I want us to do a swing-arm floor lamp for people who read, sew or do crosswords in an armchair. They keep telling shops the same thing: the light is never where they need it, and when they move it, it sinks or points somewhere else. With ours you pull the head to a new spot with one hand, no more than 5 N, let go, and it stays there still aimed as it was. It should reach 650 mm out from the upright and put the mouth of the shade anywhere from 500 mm to 1.1 m above the floor. It should swing 120 degrees to either side. The light itself should aim from straight down to 75 degrees outwards and turn a quarter turn each way. You should be able to aim it one-handed without touching the warm shade, and switch it on at the head.

It stands beside a chair, so the foot takes no more than 280 mm of floor, and one person has to carry it, so keep it under 9 kg. It must pass the 6 degree slope test for portable lights in its worst position. If someone tugs the head, the arm should give well before the lamp tips. Indoor use, 230 V, double insulated, two-pin plug. It takes an ordinary E27 LED bulb, 9 W, 60 mm across and 108 long. The mains cord mustn't hang off the arm or get wound up, whatever people do with it.

Think 30,000 a year at a middle price. We make household lighting, so tooling for repeated parts is fine, but assembly is by hand at benches with ordinary tools, and nobody has time to match parts or tune the balance lamp by lamp.

---

**What the arm has to do**

Two demands shape the arm. The head stays where it is left, and the beam keeps its direction while the head travels. A plain jointed arm turns the head with every move, so the user would have to aim again each time. I use two parallelograms in series. Bracket, two lower bars and elbow plates make the first; elbow plates, two upper bars and head plates make the second. The head then only translates.

All four bars are 290 mm between pivots. With both sections level, the lamp's axis stands 26 + 290 + 11.5 + 290 + 30 + 69 = 716.5 mm from the pole's axis.

**Holding the weight**

I estimate that the weight puts up to 1,970 N mm on the lower section and 1,220 on the upper. Friction alone could hold that, but lifting would then take (1,970 + 1,970)/290 = 13.6 N at the head, against 5 allowed. A counterweight on a 100 mm tail needs 2 kg for the lower section alone, which takes the lamp past 9 kg. Four springs do it for about 60 g in all.

Each section gets a pair of extension springs, from a point 37 to 38 mm above the spring bar's pivot to an anchor 139 mm along that bar. As the bar leans out, pull and lever arm grow together, much as the weight's moment does. The lower springs are 1.1 mm wire, 10 mm across, with 61.25 coils: 0.345 N/mm and 7.5 N of initial tension. With the bar level each pulls 28.7 N on a 36.6 mm lever, so the pair gives 2,100 N mm against 1,970. The upper pair has 73 coils, 0.29 N/mm and 3 N.

The match isn't exact. I estimate a remainder of up to 260 N mm below and 180 above. Nobody will tune lamps, so friction has to cover this and the spread between springs. Nylon washers sit between bars and plates, squeezed by about 110 N at each pivot. Four pivots with two faces each give 8 × 110 × 0.2 × 3.5 = 616, or about 600 N mm a section. Wave washers under the lock nuts keep the squeeze as the nylon wears, and the nut setting is a fixed part of a turn. The worst pull is (600 + 260)/290 = 3.0 N along the head's path. One pivot at the head has a wing knob, for users who want it stiffer.

**Bars and cord**

The bars are 10 x 10 x 0.8 steel tube. The cord sets that size, not the load: flat two-core cord is up to 3.8 x 6.3 mm, and the tube is 8.4 inside. An anchor screw crosses the middle of each spring bar, so the cord runs in the other bar of each pair, through slots near its ends. Each joint has a short loop between the plates.

A barrel on each friction washer is the pivot's bearing, so no screw thread rubs on a tube wall. The bars are sawn and drilled in one jig. Elbow and head plates are 1.5 mm steel from compound dies, and the bracket comes from a progressive die. Bars that meet each other, or a sleeve between the head plates, end the travel: 146 degrees below, 141 above.

**Swivel and pole**

At full reach the arm's overhang is about 3,700 N mm. A 12 mm hollow pin carries it into two acetal bushes 42.5 mm apart in a turned collar: 3,700/42.5 = 87 N on each. The cord passes through the pin's 6.5 mm bore. A 4 mm hardened pin stands in the collar's rim, 11.5 mm from the axis, and a finger welded under the bracket meets it at 130 degrees each way, so the cord can't wind up while the collar holds in the pole. A push of 20 N at full reach puts 20 × 716/11.3 = about 1,270 N on it. A screw tip in a groove of the hollow pin would sit some 5 mm out, take over twice that and start to give. A wave washer under the lower bush brakes it.

The pole is 25 x 1 steel tube. Under that moment its top turns enough to drop the head by 1.7 mm. A 16 x 1 tube has a quarter of the stiffness, so about 7 mm, and no room for the bushes.

**Foot**

A cast iron weight of about 6.3 kg sits under a drawn steel cover 276 mm across. One nut on a threaded nipple clamps pole, trim ring, cover and weight. Slope alone would allow less iron; the tug on the head decides. With the lamp's weight over the pole, it tips at 80 N × 134 mm/1,270 mm = 8.4 N; with the same iron in a 250 mm foot it would tip at 7.6. With a 4 kg foot the 8.4 falls to about 5.7 N, and to 3.8 with the arm partly out, too close to the 3.3 N that a level pull needs to move the lower arm when it leans back 24.5 degrees.

**Head**

Every gram here loads both sections. The shade is 0.7 mm aluminium, about 127 g; the same in steel would add some 240 g, or 680 N mm on each section. It is drawn in stages, with a curled rim and 15 vents. The bulb ends 16 mm inside the mouth.

Neck stem and half bearings are zinc die castings. Two half bearings close on the stem's journal, and one bolt with disc springs presses the stack with 250 N. They tilt about the bolt, while the stem rolls in them. I considered a ball joint, but the cord has to pass through the middle and both motions need stops; here lugs, teeth and pegs are cast in. A bent steel rod on the dome is the handle for aiming. A rotary switch sits in the crown, and a moulded cap shuts in its terminals and the holder's.

Screws, nuts, spring washers, switch, lampholder, cord grips and plug are bought.

**Assembly**

Weld the plug into the pole, and the hollow pin and the stop's finger to the bracket, then coat. Press the stop's pin into the collar, build the swivel in it, and press caps and friction washers into the bars. Wire the head on the bench and nut it up between its plates. Stack the foot, fit the swivel, then bolt on lower bars, elbow, upper bars and head. Hook on the springs, lead the cord down one passage at a time, and fit grommets and plug. Set the pivot nuts a little under half a turn past first touch, and the nuts on the spring anchors about a fifth. After the welding and pressing, hand tools do the rest.

**Check against the brief**

- Reach 650 mm: met, 716 with the beam down.
- Shade mouth 500 mm to 1.1 m: met, about 290 to 1,246 mm with the beam down. At 650 mm out it goes up to about 940.
- Beam keeps its aim as the head moves: met by the parallelograms when the hand pulls near the neck. A 3 N pull at the rim, 117 mm below the neck bolt, puts 350 N mm on a joint that I estimate holds 390, less up to 170 for the head's own weight, so there the head can tilt first. To prevent that at any pull up to the 5 N allowed, the neck must hold 5 × 117 + 170 = 755 N mm, so its disc springs must press about twice as hard.
- Pull up to 5 N, and stays put: 3.0 N, and 600 N mm of friction (I estimate 530 once the wave washers have settled) against 260 and the springs' spread, whose limit is still to be set; to be tested, since both rest on a friction of 0.2. A pull that must move both sections takes √(3.0² + 2.7²) = 4.0 N with lower and upper bars at right angles, and over 5 N as they near one line and must turn opposite ways. That misses the brief; to narrow that range, the springs must match the weight more closely, so that less friction will do. Where the springs help, 1.2 N moves it, so a knock can too.
- Swing 120 degrees each way: met, 130.
- Aim from down to 75 degrees: met, 3.6 degrees past straight down to level. Quarter turn each way: missed in one pose. The stops allow 135 degrees, but with the beam down and the upper arm fully raised, the rod can touch the arm at 15 to 25 degrees.
- One-handed aiming off the shade: missed in part. I estimate that lowering the beam takes 2 N at the rod, but raising it takes about 5 N and moves the arm first, unless the hand twists the rod or steadies the arm. The rod must become a whole-hand grip on the dome's far side from the arm, so that the wrist turns or holds the beam and the quarter turn is clear; the arm's springs and the neck joint must suit its weight, which hangs out beyond the dome.
- Switch at the head: met.
- Foot 280 mm: met, 278.5 over the cord grip. Mass 9 kg: met as drawn, 8.19; neck slide and grip have 0.8 kg left.
- 6 degree slope: met. At full reach the centre of gravity is 46 mm out and about 140 up, inside a 134 mm pad radius, which gives 32 degrees. With the arm partly raised it is still about 29.
- Arm gives before tipping: 3.3 N against an estimated 6.5 to 8.6; to be tested. Missed near full stretch: pulled straight out, the arm has hardly any travel left, and the lamp tips at 7.4 to 8.9 N. A sprung slide between head plates and neck, where it stays level however the beam is aimed, must take up a tug there, with force, travel and cord length to be worked out; the springs must carry its weight too. The 276 mm foot holds 80 × 13 = 1,040 N mm more against tipping than one of 250 mm, with no more iron; slide and grip will take some of that back by their weight at full reach.
- Cord: stops prevent winding until the collar's screw gives, and it runs inside apart from the loops. At full tilt its loop tightens to a radius of some 7.5 to 9.5 mm, under three cord thicknesses; the head plates must leave room for a wider bend, with flexing to be tested.
- Bulb, 230 V, double insulation: the bulb fits, and the plug is a two-pin EN 50075; insulation to be tested.
- Hand assembly without tuning: to be tested, since the fixed nut setting relies on that same friction.
- Middle price: not costed; parts, tools and bench time at 30,000 a year must be added up.

Some weak spots stay open. Play in the bushes lets the head rock about 3.5 mm each way at full reach, so they need a closer bore. With the foot held, I estimate that some 30 N against the swivel stop at full reach starts to stretch the hole in the pole for the screw that retains the collar. At first that only gives play; if the screw shears, the cord can wind up. A key in a long slot at the pole's top must take that load, leaving the screw only to retain the collar. In a few extreme poses the shade can touch the wing knob or the arm, and the rod can touch the arm; the neck slide must carry the shade clear of both, and the grip replaces the rod.

The neck slide, the whole-hand grip and the collar's key aren't in the model below yet, and all three hold up release. Nor are the stronger disc springs, the closer bushes and the room for a wider cord bend. Next:

1. Work out the neck slide, then test slide and foot by tugging.
2. Key the collar to the pole, then push the arm hard against the swivel stop with the foot held: neither the stop nor the pole, which one nut clamps to the foot, may give.
3. Try the grip through a quarter turn, and refigure springs and neck joint for the added weight.

design.py (build123d, millimetres) builds the pieces and their assembly, and ends with product, the parts list, where each made piece names the folder of its shop programs. Its other words: bodies: what moves as one, the first standing still; joins: how the copies of a body hold; joints: a tree, each at 0 in the pose drawn; stops: copies that meet at the end of a range; loops: pins that close a linkage; springs: their two ends; cables: drawn only; order: each copy with the way it comes from, and how far; show: about six seconds of the product at work; yearly: how many are made in a year; spec: the ratings, loads, sizes and flows of such a product. Part 1 of 2:

FILE: design.py
"""Spring-balanced floor lamp: base, pole, swivel, two parallelogram arms and a vented dome shade."""
import math

from build123d import *


# Base
BASE_D, BASE_TOP, SKIRT_H, COVER_R = 276, 35, 32, 3
TRIM_D, TRIM_H, TRIM_R = 29, 3.5, 1.5
COVER_T = 0.6
PAD_D, PAD_BORE, PAD_T = 268, 238, 2
WEIGHT_D, WEIGHT_RIM, WEIGHT_DECK, WEIGHT_DRAFT, WEIGHT_R = 271, 20, 9, 2, 4
NOTCH_W, NOTCH_H, INLET_Z = 20, 18, 12  # the cord's way through rim and skirt
REAR = 50  # bearing of the cord inlet and the retaining screw
NIPPLE_D, NIPPLE_L, NIPPLE_BORE, NIPPLE_HOLE, NIPPLE_Z = 12, 40, 8.5, 12.5, 14  # lamp pipe M12 x 1
LOAD_WASHER_T, LOCK_WASHER_T = 2.5, 0.5
EDGE = 0.5  # chamfer or radius on turned and headed ends

# Pole and swivel
POLE_D, POLE_WALL, POLE_L = 25, 1, 702.5
COLLAR_D, COLLAR_T, BUSH_D, BUSH_T, SHOULDER_D, SHOULDER_T = 30, 10, 17, 1.5, 15, 3
SPIGOT_D, PLUG_L, PLUG_RECESS = 22.8, 12, 2  # plug and collar slip into the pole's reamed ends
COLLAR_L, COLLAR_BORE, SEAT_D, SEAT_L = 38.5, 12.5, 15, 6.5  # a seat for a bush at each end
RETAIN_DROP, RETAIN_D, RETAIN_HOLE, RETAIN_CORE = 27.5, 5, 5.3, 4.2  # the M5 retaining screw
BUSH_L, BUSH_PLAY, BUSH_GRIP = 6, 0.25, 0.1
PIN_D, PIN_L, PIN_BORE, PIN_SEAT = 12, 58, 6.5, 12  # the pin ends so far up the bracket that the cord has room to bend
CLIP_D, CLIP_T, CLIP_GROOVE_W = 10, 1.2, 1.25  # DIN 6799 clip under the lower bush
SHIM_D, SHIM_T, BRAKE_T = 18, 0.5, 1.2  # over the clip, a wave spring between two DIN 988 shims brakes the swivel with 200 N
CATCH_D, CATCH_L, CATCH_SINK, CATCH_AT = 4, 12, 8, 11.5  # the pin in the collar's rim that stops the swivel; it ends below the bracket
FINGER_R, FINGER_ANGLE, FINGER_HUB_D, FINGER_T = 13.5, 40, 18.4, 2.5  # the finger that meets it, with its half angle

# Arm; points are (x, z)
BAR, BAR_R, BAR_L, BAR_TAIL, ANCHOR_AT = 10, 1, 290, 5, 139
LEAN, REACH, TILT, ROLL = 24.5, 40.5, 33, 4  # lower arm back from upright, upper arm forward, beam forward and sideways
BAR_WALL, PLATE_T, BEND_R = 0.8, 1.5, 2.3
PIVOT_HOLE, ANCHOR_HOLE, NECK_HOLE = 4.3, 4.3, 5.3  # ISO 273 fine, for M4 screws and the M5 neck bolt
WASHER_D, WASHER_T, BARREL_HOLE, BARREL_L, BARREL_BORE = 10, 1.5, 5.3, 3.8, 4.1  # each friction washer has a barrel, which is the pivot's bearing
BAR_CAP_R, BAR_CAP_SHANK = 7.5, 8  # a cap in each end of a bar, domed about the pivot
WAVE_T = 0.7  # the pivots' light wave washers as their nuts set them, 0.3 below free height, at 110 N
ANCHOR_WASHER_D = 8  # no wider than the screw's head, so that a spring's hook goes on over it
SLEEVE_D, SLEEVE_WALL = 6, 0.8
WING_Z = 16  # the wing knob has a tall boss, so that its wings turn over the tip of the stop screw
FOOT = (-26, 6.5)  # the lower spring bar's pivot on the bracket
LOWER_LINK, UPPER_LINK = (25, 23.5), (10, 37)  # short sides of the two parallelograms
KNEE = (-11.5, 10)  # from the lower spring bar's pivot to the upper one's
NECK, STOP = (-30, 15), (3.5, 27)  # neck bolt and stop screw, from the spring bar's pivot on the head plates
ELBOW_OUTLINE = [(1.5, -9.5, 5.5), (11, 4, 15), (33.5, 19, 10), (31, 50, 19), (-8, 54, 6.5), (-10, 21, 15), (-20.5, 9, 5.5), (-8, 1.5, 3)]
HEAD_OUTLINE = [(4.5, -10, 6.5), (19, 49.5, 6), (-4, 35, 20), (-45.5, 15.5, 7.5)]
STOP_OUTLINE = [*HEAD_OUTLINE[:-1], (-28.5, 23.5, 10), (-43, 23.5, 2.5), (-43, 17, 1), (-36.5, 17, 0.8), (-36.5, 10.9, 6)]  # the far plate has a beak that stops the tilt
WEB_H, WEB_RELIEF = 15, 0.7
CREASE, CREASE_ANGLE, EAR_HALF, EAR_FLARE = (-12, 33), 50, 9.5, 33  # the bracket's ears flare out along this line
EAR_OUTLINE = [(EAR_HALF, 0, 0), (EAR_HALF, 4, 8), (2.5, 28.5, 4), (-EAR_HALF, 8, 5), (-EAR_HALF, 0, 0)]
EAR_HOLE, EAR_HOLE_D = (1, 18.5), 3
SPOOL_D, SPOOL_END, SPRING_D = 7.5, 18, 10
SPOOL_NECK, SPOOL_NECK_L, SPOOL_BORE = 6, 2, 4.2
WIRE, LOWER_COILS, UPPER_COILS, HOOK_ARC = 1.1, 61.25, 73, 240
LOWER_TENSION, UPPER_TENSION = 7.5, 3  # newtons of initial tension, wound into each spring

# Cord: flat H03VVH2-F 2 x 0.75, which EN 50525-2-11 allows up to 3.8 x 6.3
CORD_D, CORE_D = 3.6, 2.2
CORD_WAY, LINER_D, LINER_L, LINER_LIP = 6.5, 7.5, 5, 1.2  # a cord bush lines each mouth of pin and stem
GROMMET_SLOT, GROMMET_WAY, GROMMET_AT = (16, LINER_D), (15, CORD_WAY), 26  # long slots let the cord slant into the bars
GRIP_HOLE, GRIP_WAY = (10, 8.8), (5.6, CORD_D)  # the hole's flats keep the cord grips from turning

# Neck
STEM_D, STEM_Z, STEM_REACH, STEM_COLLAR_D, STEM_COLLAR_L = 10, 126.5, 69, 12.4, 1.5
FLANGE_L, FLANGE_W, FLANGE_T, FLANGE_PITCH, FLANGE_HOLE = 25, 15, 2, 18.5, 3.2
JOURNAL_D, JOURNAL_L, PLATING = 10, 18, 0.05  # the journal is cast under size for its chrome
DRAFT, BEARING_DRAFT = 0.9, 1.5
NOSE_L, NOSE_HOLE = 2.5, 10.3  # the stem's nose leads the cord through shade and saddle
LUG_L, LUG_ANGLE, TOOTH_ANGLE, LUG_PLAY = 2.6, 20, 25, 0.4  # half angles of the lugs on the journal and the teeth that stop them
BEARING_R, BEARING_LIP, BEARING_GAP, CHANNEL_L, BOLT_DROP = 6.5, 1, 0.3, 12, 9.3
HEEL_AT, HEEL_W, PEG_D = 10, 6, 4  # the heel of each half bearing carries a peg, which meets the plates' edges
NECK_WASHER_D, NECK_WASHER_T, POCKET_DEPTH = 10, 1, 0.5  # nylon washers in the half bearings' pockets
DISC_T, DISCS = 0.7, 2  # disc springs as set, at 250 N

# Head
DOME_R, CAP_R, CAP_Z, SHADE_H, WAIST_R, BEAD_R = 80, 33.5, 157, 189, 2.5, 1.8
SHELL_T, BEAD_ARC = 0.7, 300  # the shade's sheet, and how far its rim is curled
FLANK_R, FLANK_ARC, VAULT_R, VAULT_ARC = 145, 19, 86, 50  # the dome's two arcs, from the mouth
VENTS, VENT_W, VENT_L, VENT_R, VENT_Z = 16, 5, 28, 1, 128
ROD_D, ROD_L, TIP_D, TIP_L = 4, 38, 7.5, 11
ROD_SIDE, ROD_RISE = -15, 12  # the rod stands to one side, so that it passes the arm
ROD_IN, ROD_OUT, ROD_BEND, ROD_BEND_R, ROD_HOLE, ROD_THREAD = 9, 7, 44, 8, 4.2, 13  # the rod's M4 root in the dome
ROD_WASHER_T, ROD_WASHER_SAG = 1, 0.2  # the inner washer bridges the dome's curve
TIP_SEAT, TIP_THREAD, TIP_DRILL, M4_CORE = 4.5, 6, 8.5, 3.3
SWITCH_L, SWITCH_BUSH, SWITCH_FLATS, SWITCH_NUT_T = 15, 9, 8.5, 5  # switch bush M10 x 1 with two flats
SWITCH_HOLE = [(x * 4.4, y * 5.15, 2) for x, y in ((-1, -1), (1, -1), (1, 1), (-1, 1))]  # keys the switch in the holder cap
CROWN_HOLE, CROWN_GAP = 10.5, 0.3  # the switch's bush passes the crown; its nut lies inside
HOOD_D, HOOD_WALL, HOOD_T, HOOD_WINDOW, HOOD_WINDOW_Z = 23.4, 1.6, 2, (7, 4.5), 10.5  # the holder cap shuts in the switch and all terminals
SADDLE_T, SADDLE_W, SADDLE_D, SADDLE_WINDOW, SADDLE_R = 1.2, 15, 40, 24, 3
TAP_D, TAP_H = 3, 1  # the saddle's two drawn M3 collars, for the stem's screws
HOLDER_Z, HOLDER_PITCH, HOLDER_HOLE, GRIP_AT = 152, 31, 3.2, 25
SWITCH_TERMINAL, HOLDER_TERMINAL, TERMINAL_H = 4, 6, 3
HOLDER_D, HOLDER_L, E27_D, E27_DEPTH, BULB_D, BULB_L = 38, 54, 26.4, 26, 60, 108  # IEC 60061 E27 and an A60 bulb

LOW = (Align.CENTER, Align.CENTER, Align.MIN)
HIGH = (Align.CENTER, Align.CENTER, Align.MAX)


def polar(length, angle):
    return Vector(length, 0).rotate(Axis.Z, angle)


def on_crease(along, across):
    return tuple(Vector(CREASE) + Vector(along, across).rotate(Axis.Z, CREASE_ANGLE))[:2]


GAP = BAR + 2 * WASHER_T  # between the plates
INNER, OUTER = GAP / 2, GAP / 2 + PLATE_T
WEB_X = INNER - BEND_R
CHEEK_OUTLINE = [(WEB_X, 0, 0), (FOOT[0] - FOOT[1], 0, 6.5), (FOOT[0] - FOOT[1], 12.5, 5), (-19, 17, 6), (*on_crease(-EAR_HALF, -3), 2.5),
                 (*on_crease(-EAR_HALF, 0), 0), (*on_crease(EAR_HALF, 0), 0), (*on_crease(EAR_HALF, -12), 5), (WEB_X - WEB_RELIEF, WEB_H, 0.6), (WEB_X, WEB_H, 0)]
CHEEK_HOLES = [FOOT, (FOOT[0] + LOWER_LINK[0], FOOT[1] + LOWER_LINK[1])]
ELBOW_HOLES = [(0, 0, PIVOT_HOLE), (*LOWER_LINK, PIVOT_HOLE), (*KNEE, PIVOT_HOLE), (KNEE[0] + UPPER_LINK[0], KNEE[1] + UPPER_LINK[1], PIVOT_HOLE)]
HEAD_HOLES = [(0, 0, PIVOT_HOLE), (*UPPER_LINK, PIVOT_HOLE), (*STOP, PIVOT_HOLE), (*NECK, NECK_HOLE)]
SKIRT_Z = BASE_TOP - SKIRT_H
WEIGHT_H = BASE_TOP - COVER_T - PAD_T
CLIP_Z = -(2 * BUSH_T + COLLAR_T + COLLAR_L + 2 * SHIM_T + BRAKE_T + CLIP_T)
PIN_TOP = SHOULDER_T + PIN_SEAT
VENT_ANGLES = [360 / VENTS * k for k in range(1, VENTS)]  # the stem takes the place of one vent
FLANGE_SCREWS = [-FLANGE_PITCH / 2, FLANGE_PITCH / 2]
ROD_SEAT = Rot(0, 0, ROD_SIDE) * Pos(DOME_R - FLANK_R, 0, 0) * Rot(0, 90 - ROD_RISE, 0) * Pos(0, 0, FLANK_R)
BEARING_H = INNER - NECK_WASHER_T + POCKET_DEPTH
HOOD_H = SHADE_H - SHELL_T - CROWN_GAP - SWITCH_NUT_T - HOLDER_Z
SADDLE_X, SADDLE_DROP = CAP_R - SHELL_T - TAP_H - 0.1, HOLDER_Z + HOOD_T - STEM_Z  # the outer face of its leg, and the stem below its ring
SADDLE_LEG = SADDLE_DROP + FLANGE_L / 2 + 1

CREASE_PLANE = Plane((CREASE[0], -INNER, CREASE[1]), x_dir=polar(1, CREASE_ANGLE).rotate(Axis.X, 90), z_dir=(0, -1, 0)).location
EAR_PLANE = CREASE_PLANE * Pos(0, 0, PLATE_T + BEND_R) * Rot(EAR_FLARE, 0, 0) * Pos(0, 0, -PLATE_T - BEND_R)


def outline(corners):
    """A face with straight sides; each corner is (x, y, radius)."""
    with BuildSketch(mode=Mode.PRIVATE) as face:
        Polygon(*[c[:2] for c in corners], align=None)
        for x, y, r in corners:
            if r:
                fillet(face.vertices().sort_by_distance((x, y, 0))[0], r)
    return face.sketch


def ring(outer, bore, height):
    with BuildPart() as piece:
        Cylinder(outer / 2, height, align=LOW)
        Hole(bore / 2)
    return piece.part


def cover_form(inset, skirt=SKIRT_H):
    """The base as one solid, inset from the cover's outer face."""
    with BuildPart() as form:
        with Locations((0, 0, SKIRT_H - inset)):
            Cylinder(BASE_D / 2 - inset, skirt, align=HIGH)
        fillet(form.edges().sort_by(Axis.Z)[-1], COVER_R - inset)
    return form.part


def make_base_cover():
    with BuildPart() as cover:
        add(cover_form(0))
        add(cover_form(COVER_T), mode=Mode.SUBTRACT)
        Hole(NIPPLE_HOLE / 2)
        with BuildSketch(Plane.YZ), Locations((0, INLET_Z - SKIRT_Z)):  # cord inlet
            SlotOverall(*GRIP_HOLE)
        extrude(amount=BASE_D, mode=Mode.SUBTRACT)
    return cover.part


def make_trim_ring():
    with BuildPart() as trim:
        Cylinder(TRIM_D / 2, TRIM_H, align=LOW)
        fillet(trim.edges().sort_by(Axis.Z)[-1], TRIM_R)
        fillet(trim.edges().sort_by(Axis.Z)[0], EDGE)
        Hole(NIPPLE_HOLE / 2)
    return trim.part


def weight_casting():
    lean = WEIGHT_H * math.tan(math.radians(WEIGHT_DRAFT))
    outer, inner, ceiling = WEIGHT_D / 2, WEIGHT_D / 2 - WEIGHT_RIM, WEIGHT_H - WEIGHT_DECK
    with BuildPart() as weight:
        with BuildSketch(Plane.XZ):
            add(outline([(0, ceiling, 0), (inner - lean, ceiling, WEIGHT_R), (inner, 0, 0), (outer - lean, 0, 0), (outer, WEIGHT_H, WEIGHT_R), (0, WEIGHT_H, 0)]))
        revolve()
        with BuildSketch(Plane.YZ) as notch:
            Trapezoid(NOTCH_W, NOTCH_H, 90 - 2 * WEIGHT_DRAFT, align=(Align.CENTER, Align.MIN))
            fillet(notch.vertices().group_by(Axis.Y)[-1], WEIGHT_R)
        extrude(amount=WEIGHT_D, mode=Mode.SUBTRACT)
    return weight.part


def make_weight():
    with BuildPart() as weight:
        add(weight_casting())
        Hole(NIPPLE_HOLE / 2)
    return weight.part


def make_floor_pad():
    return ring(PAD_D, PAD_BORE, PAD_T)


def make_pole():
    with BuildPart() as pole:
        add(ring(POLE_D, POLE_D - 2 * POLE_WALL, POLE_L))
        with BuildSketch(Plane.YZ), Locations((0, POLE_L - RETAIN_DROP)):  # retaining screw
            Circle(RETAIN_HOLE / 2)
        extrude(amount=POLE_D, mode=Mode.SUBTRACT)
    return pole.part


def make_foot_plug():
    with BuildPart() as plug:
        add(ring(SPIGOT_D, NIPPLE_D, PLUG_L))
        fillet(plug.edges().filter_by(GeomType.CIRCLE).sort_by(SortBy.RADIUS)[-2:], EDGE)
    return plug.part


def make_top_collar():
    with BuildPart() as collar:
        Cylinder(COLLAR_D / 2, COLLAR_T, align=LOW)
        Cylinder(SPIGOT_D / 2, COLLAR_L, align=HIGH)
        Hole(COLLAR_BORE / 2)
        with Locations((0, 0, COLLAR_T - SEAT_L), (0, 0, -COLLAR_L)):
            Cylinder(SEAT_D / 2, SEAT_L, align=LOW, mode=Mode.SUBTRACT)
        rims = collar.edges().filter_by(GeomType.CIRCLE).group_by(Axis.Z)
        chamfer(rims[0] + rims[-1], EDGE)
        with Locations(Rot(0, 0, -REAR) * Pos(CATCH_AT, 0, COLLAR_T)):  # seat of the swivel stop
            Cylinder(CATCH_D / 2, CATCH_SINK, align=HIGH, mode=Mode.SUBTRACT)
        with BuildSketch(Plane.YZ), Locations((0, -RETAIN_DROP)):  # tapped
            Circle(RETAIN_D / 2)
        extrude(amount=POLE_D, mode=Mode.SUBTRACT)
    return collar.part


def make_swivel_bush():
    with BuildPart() as bush:
        Cylinder(BUSH_D / 2, BUSH_T, align=LOW)
        Cylinder((SEAT_D + BUSH_GRIP) / 2, BUSH_L, align=HIGH)
        chamfer(bush.edges().sort_by(Axis.Z)[0], 0.4)
        with BuildSketch(Plane.XY.offset(BUSH_T)):
            Circle((PIN_D + BUSH_PLAY) / 2)
        extrude(amount=-BUSH_T - BUSH_L, taper=-DRAFT, mode=Mode.SUBTRACT)
    return bush.part


def make_pivot_pin():
    with BuildPart() as pin:
        Cylinder(SHOULDER_D / 2, SHOULDER_T, align=LOW)
        Cylinder(GAP / 2, PIN_TOP, align=LOW)
        Cylinder(PIN_D / 2, PIN_L, align=HIGH)
        Hole(PIN_BORE / 2)
        with Locations((0, 0, -PIN_L), (0, 0, PIN_TOP - LINER_L)):
            Cylinder(LINER_D / 2, LINER_L, align=LOW, mode=Mode.SUBTRACT)
        rims = pin.edges().filter_by(GeomType.CIRCLE).group_by(Axis.Z)
        chamfer(rims[0] + rims[-1], EDGE)
        with BuildSketch(Plane.XY.offset(CLIP_Z)):
            Circle(PIN_D)
            Circle(CLIP_D / 2, mode=Mode.SUBTRACT)
        extrude(amount=CLIP_GROOVE_W, mode=Mode.SUBTRACT)
    return pin.part


def make_swivel_finger():
    """Lies round the pin's shoulder, under the bracket; its flanks meet the swivel stop."""
    with BuildPart() as finger:
        with BuildSketch():
            Circle(FINGER_HUB_D / 2)
            add(sector(FINGER_R, 180 - FINGER_ANGLE, 180 + FINGER_ANGLE))
            Circle(SHOULDER_D / 2 + 0.05, mode=Mode.SUBTRACT)
        extrude(amount=FINGER_T)
    return finger.part


def make_swivel_bracket():
    with BuildPart() as bracket:
        with BuildSketch(Plane.XZ.offset(INNER)):
            add(outline(CHEEK_OUTLINE))
            with Locations(*CHEEK_HOLES):
                Circle(PIVOT_HOLE / 2, mode=Mode.SUBTRACT)
        extrude(amount=PLATE_T, dir=(0, -1, 0))
        with BuildSketch(Plane(CREASE_PLANE * Rot(90, 0, 0))):
            Rectangle(2 * EAR_HALF, PLATE_T, align=(Align.CENTER, Align.MIN))
        revolve(axis=Axis((0, 0, PLATE_T + BEND_R), (1, 0, 0)).located(CREASE_PLANE), revolution_arc=EAR_FLARE)
        with BuildSketch(Plane(EAR_PLANE)):
            add(outline(EAR_OUTLINE))
            with Locations(EAR_HOLE):
                Circle(EAR_HOLE_D / 2, mode=Mode.SUBTRACT)
        extrude(amount=PLATE_T)
        mirror(about=Plane.XZ)
        with BuildSketch():
            RectangleRounded(2 * OUTER, 2 * OUTER, BEND_R + PLATE_T)
            RectangleRounded(GAP, GAP, BEND_R, mode=Mode.SUBTRACT)
            split(bisect_by=Plane.YZ.offset(WEB_X))
        extrude(amount=WEB_H)
    return bracket.part


def bar(holes, slots=()):
    with BuildPart() as tube:
        with BuildSketch(Plane.YZ.offset(-BAR_TAIL)):
            RectangleRounded(BAR, BAR, BAR_R)
            RectangleRounded(BAR - 2 * BAR_WALL, BAR - 2 * BAR_WALL, BAR_R - BAR_WALL, mode=Mode.SUBTRACT)
        extrude(amount=BAR_L + 2 * BAR_TAIL)
        for x, d in holes:
            with Locations(Pos(x, 0, 0) * Rot(90, 0, 0)):
                Hole(d / 2)
        for x in slots:
            with BuildSketch(), Locations((x, 0)):
                SlotOverall(*GROMMET_SLOT)
            extrude(amount=BAR, mode=Mode.SUBTRACT)
    return tube.part


CORD_BAR_HOLES, GROMMETS = [(0, BARREL_HOLE), (BAR_L, BARREL_HOLE)], (GROMMET_AT, BAR_L - GROMMET_AT)
SPRING_BAR_HOLES = [*CORD_BAR_HOLES, (ANCHOR_AT, ANCHOR_HOLE)]


def make_spring_bar():
    return bar(SPRING_BAR_HOLES)


def make_cord_bar():
    return bar(CORD_BAR_HOLES, GROMMETS)


def make_bar_cap():
    """Covers the sawn end of a bar; the barrels of the friction washers pin it in the tube."""
    with BuildPart() as cap:
        with BuildSketch():
            Circle(BAR_CAP_R)
            with Locations((-BAR_TAIL, 0)):
                Rectangle(BAR, BAR, align=(Align.MAX, Align.CENTER), mode=Mode.INTERSECT)
        extrude(amount=BAR / 2, taper=DRAFT, both=True)
        with BuildSketch():
            Circle(BAR_CAP_SHANK / 2)
            Rectangle(BAR_TAIL + 1, BAR_CAP_SHANK, align=(Align.MAX, Align.CENTER))
        extrude(amount=BAR_CAP_SHANK / 2, taper=DRAFT, both=True)
        Hole(BARREL_HOLE / 2)
    return cap.part


def make_friction_washer():
    with BuildPart() as washer:
        Cylinder(WASHER_D / 2, WASHER_T, align=LOW)
        fillet(washer.edges().sort_by(Axis.Z)[-1], EDGE)  # leads the bar in between the plates
        Cylinder((BARREL_HOLE + BUSH_GRIP) / 2, BARREL_L, align=HIGH)
        chamfer(washer.edges().sort_by(Axis.Z)[0], 0.2)
        Hole(BARREL_BORE / 2)
    return washer.part


def plate(corners, holes):
    with BuildPart() as sheet:
        with BuildSketch():
            add(outline(corners))
            for x, y, d in holes:
                with Locations((x, y)):
                    Circle(d / 2, mode=Mode.SUBTRACT)
        extrude(amount=PLATE_T, dir=(0, 0, 1))
    return sheet.part


def make_elbow_plate():
    return plate(ELBOW_OUTLINE, ELBOW_HOLES)


def make_head_plate():
    return plate(HEAD_OUTLINE, HEAD_HOLES)


def make_stop_plate():
    return plate(STOP_OUTLINE, HEAD_HOLES)

def spool(length):
    """A spring's hook lies on the neck, between the shoulder and the screw's head or the washer."""
    with BuildPart() as piece:
        Cylinder(SPOOL_D / 2, length - SPOOL_NECK_L, align=LOW)
        fillet(piece.edges().filter_by(GeomType.CIRCLE), EDGE)
        Cylinder(SPOOL_NECK / 2, length, align=LOW)
        Hole(SPOOL_BORE / 2)
    return piece.part


def make_bar_spool():
    return spool(SPOOL_END - BAR / 2)


def make_elbow_spool():
    return spool(SPOOL_END - OUTER)


def make_stop_sleeve():
    return ring(SLEEVE_D, SLEEVE_D - 2 * SLEEVE_WALL, GAP)


def sector(radius, start, end):
    with BuildSketch(mode=Mode.PRIVATE) as face:
        with BuildLine():
            arc = CenterArc((0, 0), radius, start, end - start)
            Polyline(arc @ 1, (0, 0), arc @ 0)
        make_face()
    return face.sketch


def bolt_core():
    """The tapered hole for the neck bolt."""
    depth = BEARING_H - POCKET_DEPTH
    return Cone(NECK_HOLE / 2 + depth * math.tan(math.radians(BEARING_DRAFT)), NECK_HOLE / 2, depth, align=LOW, mode=Mode.PRIVATE)

def make_half_bearing():
    shelf = BOLT_DROP - STEM_COLLAR_D / 2 - LUG_PLAY
    channel, end, heel = CHANNEL_L / 2, JOURNAL_L / 2 - LUG_PLAY, HEEL_W / 2
    half = [(heel, -HEEL_AT - heel, PEG_D / 2), (heel, -BEARING_R, heel), (end, -shelf, 1), (end, shelf, EDGE), (channel, shelf, EDGE), (channel, BOLT_DROP + JOURNAL_D / 2 + BEARING_LIP, 1)]
    with BuildPart() as block:
        with BuildSketch(Plane.XY.offset(BEARING_GAP)):
            add(outline(half + [(-x, y, r) for x, y, r in half[::-1]]))
        extrude(amount=BEARING_H - BEARING_GAP, dir=(0, 0, 1))
        draft(block.faces().sort_by(Axis.Z)[1:-1], Plane.XY.offset(BEARING_GAP), BEARING_DRAFT)
        with BuildSketch(Plane.YZ.shift_origin((0, BOLT_DROP, 0))):  # a tooth at each end of the channel
            add(sector(BOLT_DROP - 1, 180 - TOOTH_ANGLE, 180))
            split(bisect_by=Plane.ZX.offset(BEARING_GAP))
        extrude(amount=JOURNAL_L / 2 - LUG_PLAY - 0.1, both=True)
        with Locations((0, -HEEL_AT)):  # the two heels meet, so that the bolt closes the channels on the journal
            Cylinder(PEG_D / 2, OUTER, align=LOW)
        with Locations((0, 0, BEARING_H)):
            Cylinder(NECK_WASHER_D / 2 + 0.1, POCKET_DEPTH, align=HIGH, mode=Mode.SUBTRACT)
        with Locations(Pos(0, BOLT_DROP, 0) * Rot(0, 90, 0)):
            Cylinder(JOURNAL_D / 2, JOURNAL_L, mode=Mode.SUBTRACT)
        add(bolt_core(), mode=Mode.SUBTRACT)
    return block.part


STEM_START, STEM_END = CAP_R - NOSE_L, STEM_REACH + JOURNAL_L / 2


def make_neck_stem():
    shoulder = STEM_END - JOURNAL_L
    with BuildPart() as stem:
        with BuildSketch(Plane.YZ):
            SlotOverall(FLANGE_L, FLANGE_W, rotation=90)
            with Locations(*[(0, z) for z in FLANGE_SCREWS]):
                Circle(FLANGE_HOLE / 2, mode=Mode.SUBTRACT)
        extrude(amount=CAP_R + FLANGE_T)
        Cylinder(CAP_R + FLANGE_T, FLANGE_L + 1, mode=Mode.INTERSECT)
        with BuildSketch():
            for d, start, end in ((STEM_D, CAP_R, shoulder), (STEM_COLLAR_D, shoulder - STEM_COLLAR_L, shoulder), (JOURNAL_D - PLATING, shoulder, STEM_END)):
                with Locations((start, 0)):
                    Rectangle(end - start, d / 2, align=Align.MIN)
        revolve(axis=Axis.X)
        with BuildSketch(Plane.YZ.offset(shoulder), Plane.YZ.offset(STEM_END - LUG_L)):  # the lugs stop the roll and keep the stem in
            add(sector(STEM_COLLAR_D / 2, 90 - LUG_ANGLE, 90 + LUG_ANGLE))
        extrude(amount=LUG_L)
        Cylinder(CAP_R, FLANGE_L + 1, mode=Mode.SUBTRACT)
        with BuildSketch(Plane.YZ.offset(CAP_R)):
            Circle(STEM_D / 2)
        extrude(amount=-NOSE_L, taper=BEARING_DRAFT)
        with Locations(Rot(0, 90, 0)):
            Hole(LINER_D / 2, STEM_END + 1)
    return stem.part


def shade_form(inset):
    """Dome and socket housing as one solid, inset from the outer face."""
    with BuildPart() as form:
        with BuildSketch(Plane.XZ) as half:
            with BuildLine():
                flank = JernArc((DOME_R - inset, 0), (0, 1), FLANK_R - inset, FLANK_ARC)
                vault = JernArc(flank @ 1, flank % 1, VAULT_R - inset, VAULT_ARC)
                Polyline(vault @ 1, (0, 0), flank @ 0)
            make_face()
            Rectangle(CAP_R - inset, CAP_Z, align=Align.MIN)
            with Locations((0, CAP_Z)):
                Circle(CAP_R - inset)
            Rectangle(DOME_R + 1, SHADE_H - inset, align=Align.MIN, mode=Mode.INTERSECT)
            fillet(half.vertices().sort_by_distance(vault @ 1)[0], WAIST_R + inset)
        revolve()
    return form.part


BEAD_AT = DOME_R - SHELL_T + BEAD_R


def rim(radius, arc):
    """So many degrees of a ring round the mouth, curled outward."""
    with BuildPart(mode=Mode.PRIVATE) as curl:
        with BuildSketch(Plane.XZ), Locations((BEAD_AT, 0)):
            add(sector(radius, 180, 180 + arc))
        revolve()
    return curl.part


def shade_shell():
    """The shade without its rim."""
    with BuildPart(mode=Mode.PRIVATE) as shade:
        add(shade_form(0))
        add(shade_form(SHELL_T), mode=Mode.SUBTRACT)
        with BuildSketch(*[Plane.YZ.rotated((0, 0, a)) for a in VENT_ANGLES]), Locations((0, VENT_Z)):
            RectangleRounded(VENT_W, VENT_L, VENT_R)
        extrude(amount=CAP_R + 1, mode=Mode.SUBTRACT)
        with BuildSketch(Plane.YZ):
            with Locations((0, STEM_Z)):
                Circle(NOSE_HOLE / 2)
            with Locations(*[(0, STEM_Z + z) for z in FLANGE_SCREWS]):
                Circle(FLANGE_HOLE / 2)
        extrude(amount=CAP_R + 1, mode=Mode.SUBTRACT)
        with Locations(ROD_SEAT):
            Cylinder(ROD_HOLE / 2, ROD_IN, mode=Mode.SUBTRACT)
        Hole(CROWN_HOLE / 2)
    return shade.part


def make_shade():
    with BuildPart() as shade:
        add(shade_shell())
        add(rim(BEAD_R, BEAD_ARC) - rim(BEAD_R - SHELL_T, BEAD_ARC))
    return shade.part


ROD_END = Pos(ROD_BEND_R, 0, ROD_OUT) * Rot(0, ROD_BEND, 0) * Pos(-ROD_BEND_R, 0, ROD_L)


def make_aiming_rod():
    with BuildPart() as rod:
        with BuildLine(Plane.XZ):
            leg = Line((0, -ROD_IN), (0, ROD_OUT))
            knee = CenterArc((ROD_BEND_R, ROD_OUT), ROD_BEND_R, 180, -ROD_BEND)
            Line(knee @ 1, knee @ 1 + (knee % 1) * ROD_L)
        with BuildSketch(Plane.XY.offset(-ROD_IN)):
            Circle(ROD_D / 2)
        sweep()
    return rod.part


def make_rod_tip():
    with BuildPart() as tip:
        Cylinder(TIP_D / 2, TIP_L, align=LOW)
        fillet(tip.edges().filter_by(GeomType.CIRCLE), EDGE)
        Cylinder(ROD_D / 2, TIP_THREAD, align=LOW, mode=Mode.SUBTRACT)
        Cylinder(M4_CORE / 2, TIP_DRILL, align=LOW, mode=Mode.SUBTRACT)
    return tip.part


def hood_form(inset, height):
    with BuildPart(mode=Mode.PRIVATE) as form:
        with BuildSketch():
            Circle(HOOD_D / 2 - inset)
        extrude(amount=height, taper=DRAFT)
        fillet(form.edges().sort_by(Axis.Z)[-1], HOOD_T + EDGE - inset)
    return form.part


def make_holder_cap():
    with BuildPart() as cap:
        Cylinder(HOLDER_D / 2, HOOD_T, align=LOW)
        add(hood_form(0, HOOD_H))
        add(hood_form(HOOD_WALL, HOOD_H - HOOD_T), mode=Mode.SUBTRACT)
        with GridLocations(HOLDER_PITCH, 0, 2, 1):
            Hole(HOLDER_HOLE / 2)
        with BuildSketch():
            add(outline(SWITCH_HOLE))
        extrude(amount=HOOD_H, mode=Mode.SUBTRACT)
        with BuildSketch(Plane.XZ), Locations((0, HOOD_WINDOW_Z)):  # the cord enters in its sheath
            SlotOverall(*HOOD_WINDOW)
        extrude(amount=-HOOD_D, mode=Mode.SUBTRACT)
    return cap.part


def saddle_outline(end):
    """The ring with its tab for the cord grip, and its arm as far as x = end."""
    long, wide, arm = SADDLE_D / 2, SADDLE_WINDOW / 2 + 4, SADDLE_W / 2
    side = [(-long, arm, SADDLE_R), (-arm - 1, wide, SADDLE_R), (arm + 1, wide, SADDLE_R), (long, arm, SADDLE_R), (end, arm, 0)]
    tab = [(x, GRIP_AT + 7, SADDLE_R + 1) for x in (-arm - 1, arm + 1)]
    return [*((x, -y, r) for x, y, r in side), *side[:1:-1], *tab[::-1], *side[1::-1]]


def make_holder_saddle():
    """Carries lampholder and cord grip; the stem's screws fix its leg to the shade."""
    leg, bend = SADDLE_X - SADDLE_T / 2, SADDLE_X - 2 * SADDLE_T
    with BuildPart() as saddle:
        with BuildSketch(Plane.XZ):
            with BuildLine():
                FilletPolyline((bend - 1, SADDLE_T / 2), (leg, SADDLE_T / 2), (leg, -SADDLE_LEG), radius=1.5 * SADDLE_T)
            trace(line_width=SADDLE_T)
        extrude(amount=SADDLE_W / 2, both=True)
        fillet(saddle.edges().filter_by(Axis.X).group_by(Axis.Z)[0], SADDLE_R)
        with BuildSketch():
            add(outline(saddle_outline(bend)))
            Circle(SADDLE_WINDOW / 2, mode=Mode.SUBTRACT)
            with GridLocations(HOLDER_PITCH, 0, 2, 1):
                Circle(HOLDER_HOLE / 2, mode=Mode.SUBTRACT)
            with Locations((0, GRIP_AT)):
                SlotOverall(*GRIP_HOLE, mode=Mode.SUBTRACT)
        extrude(amount=SADDLE_T, dir=(0, 0, 1))
        with Locations(Pos(SADDLE_X, 0, -SADDLE_DROP) * Rot(0, 90, 0)):
            Hole(NOSE_HOLE / 2, 2 * SADDLE_T)
            with GridLocations(FLANGE_PITCH, 0, 2, 1):
                Cylinder((TAP_D + SADDLE_T) / 2, TAP_H, align=LOW)
                Hole(TAP_D / 2, 2 * SADDLE_T)
    return saddle.part


# Bought parts
def pan_screw(d, length, head_d, head_h):
    with BuildPart() as screw:
        Cylinder(head_d / 2, head_h, align=LOW)
        fillet(screw.edges().sort_by(Axis.Z)[-1], 0.55 * head_h)
        Cylinder(d / 2, length, align=HIGH)
        chamfer(screw.edges().sort_by(Axis.Z)[0], 0.12 * d)
        with BuildSketch(Plane.XY.offset(head_h)):
            Rectangle(d, d / 5)
            Rectangle(d / 5, d)
        extrude(amount=-head_h / 2, mode=Mode.SUBTRACT)
    return screw.part


def nut(d, flats, height, locking=0):
    with BuildPart() as piece:
        with BuildSketch():
            RegularPolygon(flats / 2, 6, major_radius=False)
        extrude(amount=height)
        if locking:
            Cylinder(0.47 * flats, locking, align=LOW)
        Hole(d / 2)
    return piece.part


def make_swivel_stop():
    with BuildPart() as pin:
        Cylinder(CATCH_D / 2, CATCH_L, align=LOW)
        chamfer(pin.edges().filter_by(GeomType.CIRCLE), EDGE)
    return pin.part


def make_swivel_clip():
    with BuildPart() as clip:
        with BuildSketch():
            Circle(CLIP_D)
            Circle(CLIP_D / 2, mode=Mode.SUBTRACT)
            Rectangle(CLIP_D, 8.4, align=(Align.MIN, Align.CENTER), mode=Mode.SUBTRACT)
        extrude(amount=CLIP_T)
    return clip.part


def make_wing_knob():
    with BuildPart() as knob:
        with BuildSketch(Plane.XZ):
            with Locations((0, WING_Z)):
                SlotOverall(28, 12)
                with GridLocations(17, 0, 2, 1):
                    Circle(2.5, mode=Mode.SUBTRACT)
        extrude(amount=1.5, both=True)
        Cylinder(5, WING_Z + 1, align=LOW)
        Cylinder(2, 12.5, align=LOW, mode=Mode.SUBTRACT)
    return knob.part


def bushing(hole, way, height, wall, barb=0):
    """A grommet, bush or cord grip: the lip stands on z = 0, the barb lies behind the wall; hole and way are (length, width)."""
    with BuildPart() as piece:
        for wider, z, thickness in ((2, 0, height), (0, -wall, wall), (0.6, -wall - barb, barb)):
            if thickness:
                with BuildSketch(Plane.XY.offset(z)):
                    SlotOverall(hole[0] + wider, hole[1] + wider)
                    SlotOverall(*way, mode=Mode.SUBTRACT)
                extrude(amount=thickness, dir=(0, 0, 1))
        fillet(piece.edges().group_by(Axis.Z)[-1], EDGE)
    return piece.part


def make_switch():
    with BuildPart() as switch:
        with BuildSketch():
            Circle(5)
            Rectangle(SWITCH_FLATS, 11, mode=Mode.INTERSECT)
            Circle(2, mode=Mode.SUBTRACT)
        extrude(amount=SWITCH_BUSH)
        Cylinder(8, SWITCH_L, align=HIGH)
        with Locations((0, 0, -SWITCH_L)), GridLocations(2 * SWITCH_TERMINAL, 0, 2, 1):
            Box(0.8, 3, TERMINAL_H, align=HIGH)
    return switch.part


def make_switch_knob():
    with BuildPart() as knob:
        with Locations((0, 0, SWITCH_BUSH + 0.2)):
            Cylinder(4, 4, align=LOW)
        fillet(knob.edges().sort_by(Axis.Z)[-1], 1.2)
        Cylinder(1.95, SWITCH_BUSH + 1, align=LOW)
    return knob.part


def make_lampholder():
    with BuildPart() as holder:
        Cylinder(HOLDER_D / 2, HOLDER_L, align=HIGH)
        with Locations((0, 0, -HOLDER_L)):
            Cylinder(E27_D / 2, E27_DEPTH, align=LOW, mode=Mode.SUBTRACT)
        with GridLocations(HOLDER_PITCH, 0, 2, 1):
            Hole(2.2 / 2, 11)
        with GridLocations(2 * HOLDER_TERMINAL, 0, 2, 1):
            Box(4, 4, TERMINAL_H, align=LOW)
    return holder.part


def make_bulb():
    with BuildPart() as bulb:
        with BuildSketch(Plane.XZ):
            Polygon((0, 0), (0, -BULB_L + BULB_D / 2), (27, -65), (E27_D / 2, -E27_DEPTH - 4), (E27_D / 2, -4), (5, 0), align=None)
            with Locations((0, BULB_D / 2 - BULB_L)):
                Circle(BULB_D / 2)
            split(bisect_by=Plane.YZ)
        revolve()
    return bulb.part


def make_mains_plug():
    with BuildPart() as plug:  # EN 50075
        with BuildSketch(Plane.YZ):
            Polygon((-17.6, 0), (-10.8, -6.85), (10.8, -6.85), (17.6, 0), (10.8, 6.85), (-10.8, 6.85), align=None)
        extrude(amount=34)
        with BuildSketch(Plane.YZ.offset(34)), GridLocations(19, 0, 2, 1):
            Circle(2)
        extrude(amount=19)
    return plug.part


# Places
def xz(point):
    return Vector(point[0], 0, point[1])


def bar_place(start, angle):
    return Pos(start) * Rot(0, angle - 90, 0) * Rot(180, 0, 0)


def side(point, y):
    """On the cross axis through point, with z pointing away from the middle of the arm."""
    return Pos(point) * Pos(0, y, 0) * Rot(math.copysign(90, -y), 0, 0)


def on(place, x, y=0, z=0):
    return (place * Pos(x, y, z)).position


def way(place, x, y=0, z=0):
    return (on(place, x, y, z) - place.position).normalized()


BACK = Rot(0, 0, REAR)
POLE_Z = BASE_TOP + TRIM_H
POLE_TOP = POLE_Z + POLE_L
PIN_Z = POLE_TOP + COLLAR_T + BUSH_T
BRACKET = Pos(0, 0, PIN_Z + SHOULDER_T)
FOOT_FRONT, FOOT_REAR = (BRACKET.position + xz(p) for p in CHEEK_HOLES)
LOWER_FRONT, LOWER_REAR = bar_place(FOOT_FRONT, LEAN), bar_place(FOOT_REAR, LEAN)
ELBOW_FRONT, ELBOW_REAR, ELBOW_UNDER, ELBOW_TOP = (on(LOWER_FRONT, BAR_L) + xz(p) for p in ELBOW_HOLES)
UPPER_UNDER, UPPER_TOP = bar_place(ELBOW_UNDER, -REACH), bar_place(ELBOW_TOP, -REACH)
WRIST_UNDER, WRIST_TOP, WRIST_STOP, WRIST_NECK = (on(UPPER_UNDER, BAR_L) + xz(p) for p in HEAD_HOLES)
BARS = [LOWER_FRONT, UPPER_UNDER, LOWER_REAR, UPPER_TOP]
BAR_ENDS = [place * end for place in BARS for end in (Location(), Pos(BAR_L, 0, 0) * Rot(0, 180, 0))]
PIVOTS = [FOOT_FRONT, FOOT_REAR, ELBOW_FRONT, ELBOW_REAR, ELBOW_UNDER, WRIST_UNDER]
ANCHORS = [on(LOWER_FRONT, ANCHOR_AT), on(UPPER_UNDER, ANCHOR_AT)]
BEARING = Pos(WRIST_NECK) * Rot(0, TILT, 0)
STEM = BEARING * Pos(-STEM_REACH, 0, BOLT_DROP) * Rot(-ROLL, 0, 0)
SHADE = STEM * Pos(0, 0, -STEM_Z)
ROD = SHADE * ROD_SEAT
HOLDER = SHADE * Pos(0, 0, HOLDER_Z)
SADDLE = HOLDER * Pos(0, 0, HOOD_T)
SWITCH = HOLDER * Pos(0, 0, HOOD_H - HOOD_T)
INLET = BACK * Pos(BASE_D / 2, 0, INLET_Z) * Rot(0, 90, 0) * Rot(0, 0, 90)
MAINS_PLUG = BACK * Pos(BASE_D / 2 + 25, 22, 6.85) * Rot(0, 0, 110)
EAR = (BRACKET * EAR_PLANE * Pos(*EAR_HOLE, PLATE_T / 2)).position
TO_NECK = Vector(0, SPOOL_NECK_L / 2 - SPOOL_END, 0)


def spring_ends(start, end, past_start, past_end):
    """The tips of the hooks, near side and far side; each lies so far past the middle of its anchor."""
    along = (end - start).normalized()
    near = (start - along * past_start, end + along * past_end)
    return near, tuple(Vector(p.X, -p.Y, p.Z) for p in near)


LOWER_HOOKS = spring_ends(EAR, ANCHORS[0] + TO_NECK, WIRE - EAR_HOLE_D / 2, (SPOOL_NECK + WIRE) / 2)
UPPER_HOOKS = spring_ends(ELBOW_TOP + TO_NECK, ANCHORS[1] + TO_NECK, (SPOOL_NECK + WIRE) / 2, (SPOOL_NECK + WIRE) / 2)
LOWER_FITTED, UPPER_FITTED = ((b - a).length for a, b in (LOWER_HOOKS[0], UPPER_HOOKS[0]))


def spring(fitted, twist):
    loop = (SPRING_D - WIRE) / 2
    start = 2 * loop + WIRE / 2
    with BuildPart() as hook:
        with BuildLine(Plane.XZ):
            Line((loop, start + WIRE), (loop, loop))
            CenterArc((0, loop), loop, 0, -HOOK_ARC)
        with BuildSketch(Plane.XY.offset(start + WIRE)), Locations((loop, 0)):
            Circle(0.48 * WIRE)
        sweep()
    with BuildPart() as piece:
        with Locations((0, 0, start)):
            add(ring(SPRING_D, SPRING_D - 2 * WIRE, fitted - 2 * start))
        add(hook.part)
        add(Pos(0, 0, fitted) * Rot(0, 0, twist) * hook.part.mirror(Plane.XY))
        Cylinder(SPRING_D, fitted, align=LOW, mode=Mode.INTERSECT)
    return piece.part


def make_lower_spring():
    return spring(LOWER_FITTED, 360 * (LOWER_COILS % 1))


def make_upper_spring():
    return spring(UPPER_FITTED, 360 * (UPPER_COILS % 1))


def hooked(a, b):
    return Plane(a, x_dir=Vector(0, 1, 0).cross(b - a), z_dir=b - a).location


if __name__ == "__main__":
    bush, spring_bar, cord_bar, half_bearing = make_swivel_bush(), make_spring_bar(), make_cord_bar(), make_half_bearing()
    elbow_plate, bar_spool, elbow_spool, bar_cap, washer = make_elbow_plate(), make_bar_spool(), make_elbow_spool(), make_bar_cap(), make_friction_washer()
    pivot_screw, anchor_screw, flange_screw, holder_screw = pan_screw(4, 25, 8, 3.1), pan_screw(4, 45, 8, 3.1), pan_screw(3, 6, 5.6, 2.4), pan_screw(2.9, 13, 5.5, 2.4)
    lock_nut, wave_washer, anchor_washer, shim = nut(4, 7, 3.2, 5), ring(9, 4.3, WAVE_T), ring(ANCHOR_WASHER_D, 4.3, WAVE_T), ring(SHIM_D, PIN_D + 0.1, SHIM_T)
    grommet, cord_bush = bushing(GROMMET_SLOT, GROMMET_WAY, LINER_LIP, BAR_WALL, 0.8), bushing([LINER_D] * 2, [CORD_WAY] * 2, LINER_LIP, LINER_L)
    neck_washer, disc_spring, rod_washer = ring(NECK_WASHER_D, 5.3, NECK_WASHER_T), ring(12, 5.2, DISC_T), ring(12, 4.3, ROD_WASHER_T)
    rod_back = ROD * Pos(0, 0, -SHELL_T - ROD_WASHER_SAG) * Rot(180, 0, 0)

    seat = Pos(0, 0, BASE_TOP - COVER_T - WEIGHT_DECK) * Rot(180, 0, 0)
    brake = Pos(0, 0, PIN_Z + CLIP_Z + CLIP_T)
    mouths = [Pos(0, 0, PIN_Z - PIN_L) * Rot(180, 0, 0), Pos(0, 0, PIN_Z + PIN_TOP), STEM * Pos(STEM_END, 0, 0) * Rot(0, 90, 0), STEM * Pos(STEM_START, 0, 0) * Rot(0, -90, 0)]
    assembly = Compound(children=[
        BACK * Pos(0, 0, SKIRT_Z) * make_base_cover(),  # Base cover-1
        BACK * Pos(0, 0, PAD_T) * make_weight(),  # Weight-1
        Location() * make_floor_pad(),  # Floor pad-1
        Pos(0, 0, BASE_TOP) * make_trim_ring(),  # Trim ring-1
        BACK * Pos(0, 0, POLE_Z) * make_pole(),  # Pole-1

        Pos(0, 0, POLE_Z + PLUG_RECESS) * make_foot_plug(),  # Foot plug-1
        Pos(0, 0, NIPPLE_Z) * ring(NIPPLE_D, NIPPLE_BORE, NIPPLE_L),  # Nipple-1
        Pos(0, 0, NIPPLE_Z) * Rot(180, 0, 0) * bushing([NIPPLE_BORE] * 2, [CORD_WAY] * 2, 1.5, 6),  # Nipple bush-1
        seat * ring(24, 13, LOAD_WASHER_T),  # Load washer-1
        seat * Pos(0, 0, LOAD_WASHER_T) * ring(24, 13, LOCK_WASHER_T),  # Base lock washer-1
        seat * Pos(0, 0, LOAD_WASHER_T + LOCK_WASHER_T) * nut(NIPPLE_D, 18, 6),  # Base nut-1
        BACK * Pos(0, 0, POLE_TOP) * make_top_collar(),  # Top collar-1
        Pos(CATCH_AT, 0, POLE_TOP + COLLAR_T - CATCH_SINK) * make_swivel_stop(),  # Swivel stop-1
        Pos(0, 0, POLE_TOP + COLLAR_T) * bush,  # Swivel bush-1
        Pos(0, 0, POLE_TOP - COLLAR_L) * Rot(180, 0, 0) * bush,  # Swivel bush-2
        BACK * Pos(POLE_D / 2, 0, POLE_TOP - RETAIN_DROP) * Rot(0, 90, 0) * pan_screw(RETAIN_D, 6, 9.5, 3.7),  # Retaining screw-1
        BACK * Pos(0, 0, PIN_Z) * make_pivot_pin(),  # Pivot pin-1
        Pos(0, 0, PIN_Z + CLIP_Z) * make_swivel_clip(),  # Swivel clip-1
        *[brake * Pos(0, 0, z) * shim for z in (SHIM_T + BRAKE_T, 0)],  # Swivel shim
        brake * Pos(0, 0, SHIM_T) * ring(SHIM_D, PIN_D + 0.5, BRAKE_T),  # Swivel wave washer-1
        *[place * cord_bush for place in mouths],  # Cord bush
        BRACKET * make_swivel_bracket(),  # Swivel bracket-1
        BRACKET * Pos(0, 0, -FINGER_T) * make_swivel_finger(),  # Swivel finger-1
        *[place * spring_bar for place in (LOWER_FRONT, UPPER_UNDER)],  # Spring bar
        *[place * cord_bar for place in (LOWER_REAR, UPPER_TOP)],  # Cord bar
        *[end * Rot(90, 0, 0) * bar_cap for end in BAR_ENDS],  # Bar cap
        *[side(end.position, s * BAR / 2) * washer for end in BAR_ENDS for s in (-1, 1)],  # Friction washer
        *[place * Pos(x, 0, BAR / 2) * grommet for place in (LOWER_REAR, UPPER_TOP) for x in GROMMETS],  # Grommet
        *[Pos(ELBOW_FRONT + (0, y, 0)) * Rot(90, 0, 0) * elbow_plate for y in (-INNER, OUTER)],  # Elbow plate
        Pos(WRIST_UNDER + (0, -INNER, 0)) * Rot(90, 0, 0) * make_head_plate(),  # Head plate-1
        Pos(WRIST_UNDER + (0, OUTER, 0)) * Rot(90, 0, 0) * make_stop_plate(),  # Stop plate-1
        *[side(p, -OUTER) * pivot_screw for p in [*PIVOTS, WRIST_STOP]],  # Pivot screw
        *[side(p, OUTER) * wave_washer for p in [*PIVOTS, WRIST_TOP]],  # Wave washer
        *[side(p, OUTER + WAVE_T) * lock_nut for p in PIVOTS],  # Pivot nut
        side(WRIST_STOP, OUTER) * lock_nut,  # Pivot nut-7
        side(WRIST_STOP, INNER) * Pos(0, 0, -GAP) * make_stop_sleeve(),  # Stop sleeve-1
        *[side(p, -SPOOL_END) * anchor_screw for p in [*ANCHORS, ELBOW_TOP]],  # Anchor screw
        *[side(p, SPOOL_END) * anchor_washer for p in [*ANCHORS, ELBOW_TOP]],  # Anchor washer
        *[side(p, SPOOL_END + WAVE_T) * lock_nut for p in [*ANCHORS, ELBOW_TOP]],  # Anchor nut
        *[side(p, s * BAR / 2) * bar_spool for p in ANCHORS for s in (-1, 1)],  # Bar spool
        *[side(ELBOW_TOP, s * OUTER) * elbow_spool for s in (-1, 1)],  # Elbow spool
        *[hooked(*ends) * Rot(0, 0, 90) * make_lower_spring() for ends in LOWER_HOOKS],  # Lower spring
        *[hooked(*ends) * make_upper_spring() for ends in UPPER_HOOKS],  # Upper spring
        side(WRIST_TOP, -OUTER) * pivot_screw,  # Tension screw-1
        side(WRIST_TOP, OUTER + WAVE_T) * Rot(0, 0, 90) * make_wing_knob(),  # Wing knob-1
        side(WRIST_NECK, -OUTER) * pan_screw(5, 25, 9.5, 3.7),  # Neck bolt-1
        *[side(WRIST_NECK, s * (INNER - NECK_WASHER_T)) * neck_washer for s in (-1, 1)],  # Neck washer
        *[side(WRIST_NECK, OUTER + k * DISC_T) * disc_spring for k in range(DISCS)],  # Disc spring
        side(WRIST_NECK, OUTER + DISCS * DISC_T) * nut(5, 8, 4.7, 6.2),  # Neck nut-1
        *[BEARING * Rot(0, 0, a) * Rot(90, 0, 0) * half_bearing for a in (0, 180)],  # Half bearing
        STEM * make_neck_stem(),  # Neck stem-1
        SHADE * make_shade(),  # Shade-1
        *[STEM * Pos(CAP_R + FLANGE_T, 0, z) * Rot(0, 90, 0) * flange_screw for z in FLANGE_SCREWS],  # Flange screw
        ROD * make_aiming_rod(),  # Aiming rod-1
        *[place * rod_washer for place in (ROD, rod_back)],  # Rod washer
        ROD * Pos(0, 0, ROD_WASHER_T) * nut(4, 7, 2),  # Rod nut-1
        rod_back * Pos(0, 0, ROD_WASHER_T) * lock_nut,  # Rod lock nut-1
        ROD * ROD_END * Pos(0, 0, -TIP_SEAT) * make_rod_tip(),  # Rod tip-1
        SADDLE * make_holder_saddle(),  # Holder saddle-1
        HOLDER * make_holder_cap(),  # Holder cap-1
        SWITCH * make_switch(),  # Switch-1
        SWITCH * make_switch_knob(),  # Switch knob-1
        HOLDER * Pos(0, 0, HOOD_H) * nut(10, 16, SWITCH_NUT_T),  # Switch nut-1
        HOLDER * make_lampholder(),  # Lampholder-1
        *[SADDLE * Pos(s * HOLDER_PITCH / 2, 0, SADDLE_T) * holder_screw for s in (-1, 1)],  # Holder screw
        HOLDER * Pos(0, 0, E27_DEPTH - HOLDER_L) * make_bulb(),  # Bulb-1
        SADDLE * Pos(0, GRIP_AT, SADDLE_T) * bushing(GRIP_HOLE, GRIP_WAY, 2.5, SADDLE_T, 5),  # Head cord grip-1
        INLET * bushing(GRIP_HOLE, GRIP_WAY, 2.5, COVER_T + 0.15, 5),  # Base cord grip-1
        MAINS_PLUG * make_mains_plug(),  # Mains plug-1
    ])

SILVER, GREY = "#d6d7da paint", "#d6d7da plastic"
BAR_NAMES = ["Spring bar-1", "Spring bar-2", "Cord bar-1", "Cord bar-2"]


def made(name, material, finish, **more):
    return {name: {"folder": name.lower().replace(" ", "_"), "material": material, "finish": finish, **more}}


def thread(male, d, pitch, start, end):
    return {"male": male, "d": d, "pitch": pitch, "from": start, "to": end}


def copies(name, *numbers):
    return [f"{name}-{n}" for n in numbers]


def bar_fittings(n):
    """The caps and friction washers of the bar that stands at place n in BARS, counted from 1."""
    return copies("Bar cap", 2 * n - 1, 2 * n) + copies("Friction washer", *range(4 * n - 3, 4 * n + 1))


def pivot_sets(*pivots):
    return [c for name in ("Pivot screw", "Wave washer", "Pivot nut") for c in copies(name, *pivots)]


def anchor_set(n):
    return [f"Anchor {name}-{n}" for name in ("screw", "washer", "nut")]


def hinge(name, parent, child, at, axis=(0, 1, 0), **more):
    return {"name": name, "type": "hinge", "on": parent, "moves": child, "at": at, "axis": axis, **more}


def put(names, direction, travel=40):
    return {"put": [names] if isinstance(names, str) else names, "from": direction, "travel": travel}


def fit_bar(n, name):
    fittings, place = bar_fittings(n), BARS[n - 1]
    return {"group": f"bar {n}", "steps": [{"put": [name]}, put(fittings[0], way(place, -1)), put(fittings[1], way(place, 1)), put(fittings[2::2], NEAR), put(fittings[3::2], FAR)]}


def bolt_up(*pivots):
    return [put(copies("Pivot screw", *pivots), NEAR), put(copies("Wave washer", *pivots), FAR), put(copies("Pivot nut", *pivots), FAR)]


def anchor_up(n, spools):
    return [put(spools[0], NEAR), put(spools[1], FAR), put(f"Anchor screw-{n}", NEAR, 50), put(f"Anchor washer-{n}", FAR), put(f"Anchor nut-{n}", FAR)]


def run(body, place, *points):
    """Points of a lead, each (x, y, z, dx, dy, dz) in the frame of place."""
    return [[body, on(place, *p[:3]), way(place, *p[3:])] for p in points]


def through_bar(body, place):
    (a, b), face = GROMMETS, BAR / 2
    return run(body, place, (a - 16, 0, face + 5.5, 1, 0, -0.1), (a, 0, face, 1, 0, -0.55), (a + 16, 0, 0, 1, 0, 0),
               (b - 16, 0, 0, 1, 0, 0), (b, 0, face, 1, 0, 0.55), (b + 16, 0, face + 5.5, 1, 0, 0.1))


UP, DOWN, NEAR, FAR, FRONT = (0, 0, 1), (0, 0, -1), (0, -1, 0), (0, 1, 0), (-1, 0, 0)
CROWN, MOUTH, OUTWARD, INWARD = way(SHADE, 0, 0, 1), way(SHADE, 0, 0, -1), way(STEM, 1), way(STEM, -1)
SHEATH_END = (0, HOOD_D / 2 - HOOD_WALL - 2, HOOD_WINDOW_Z, 0, -1, 0)
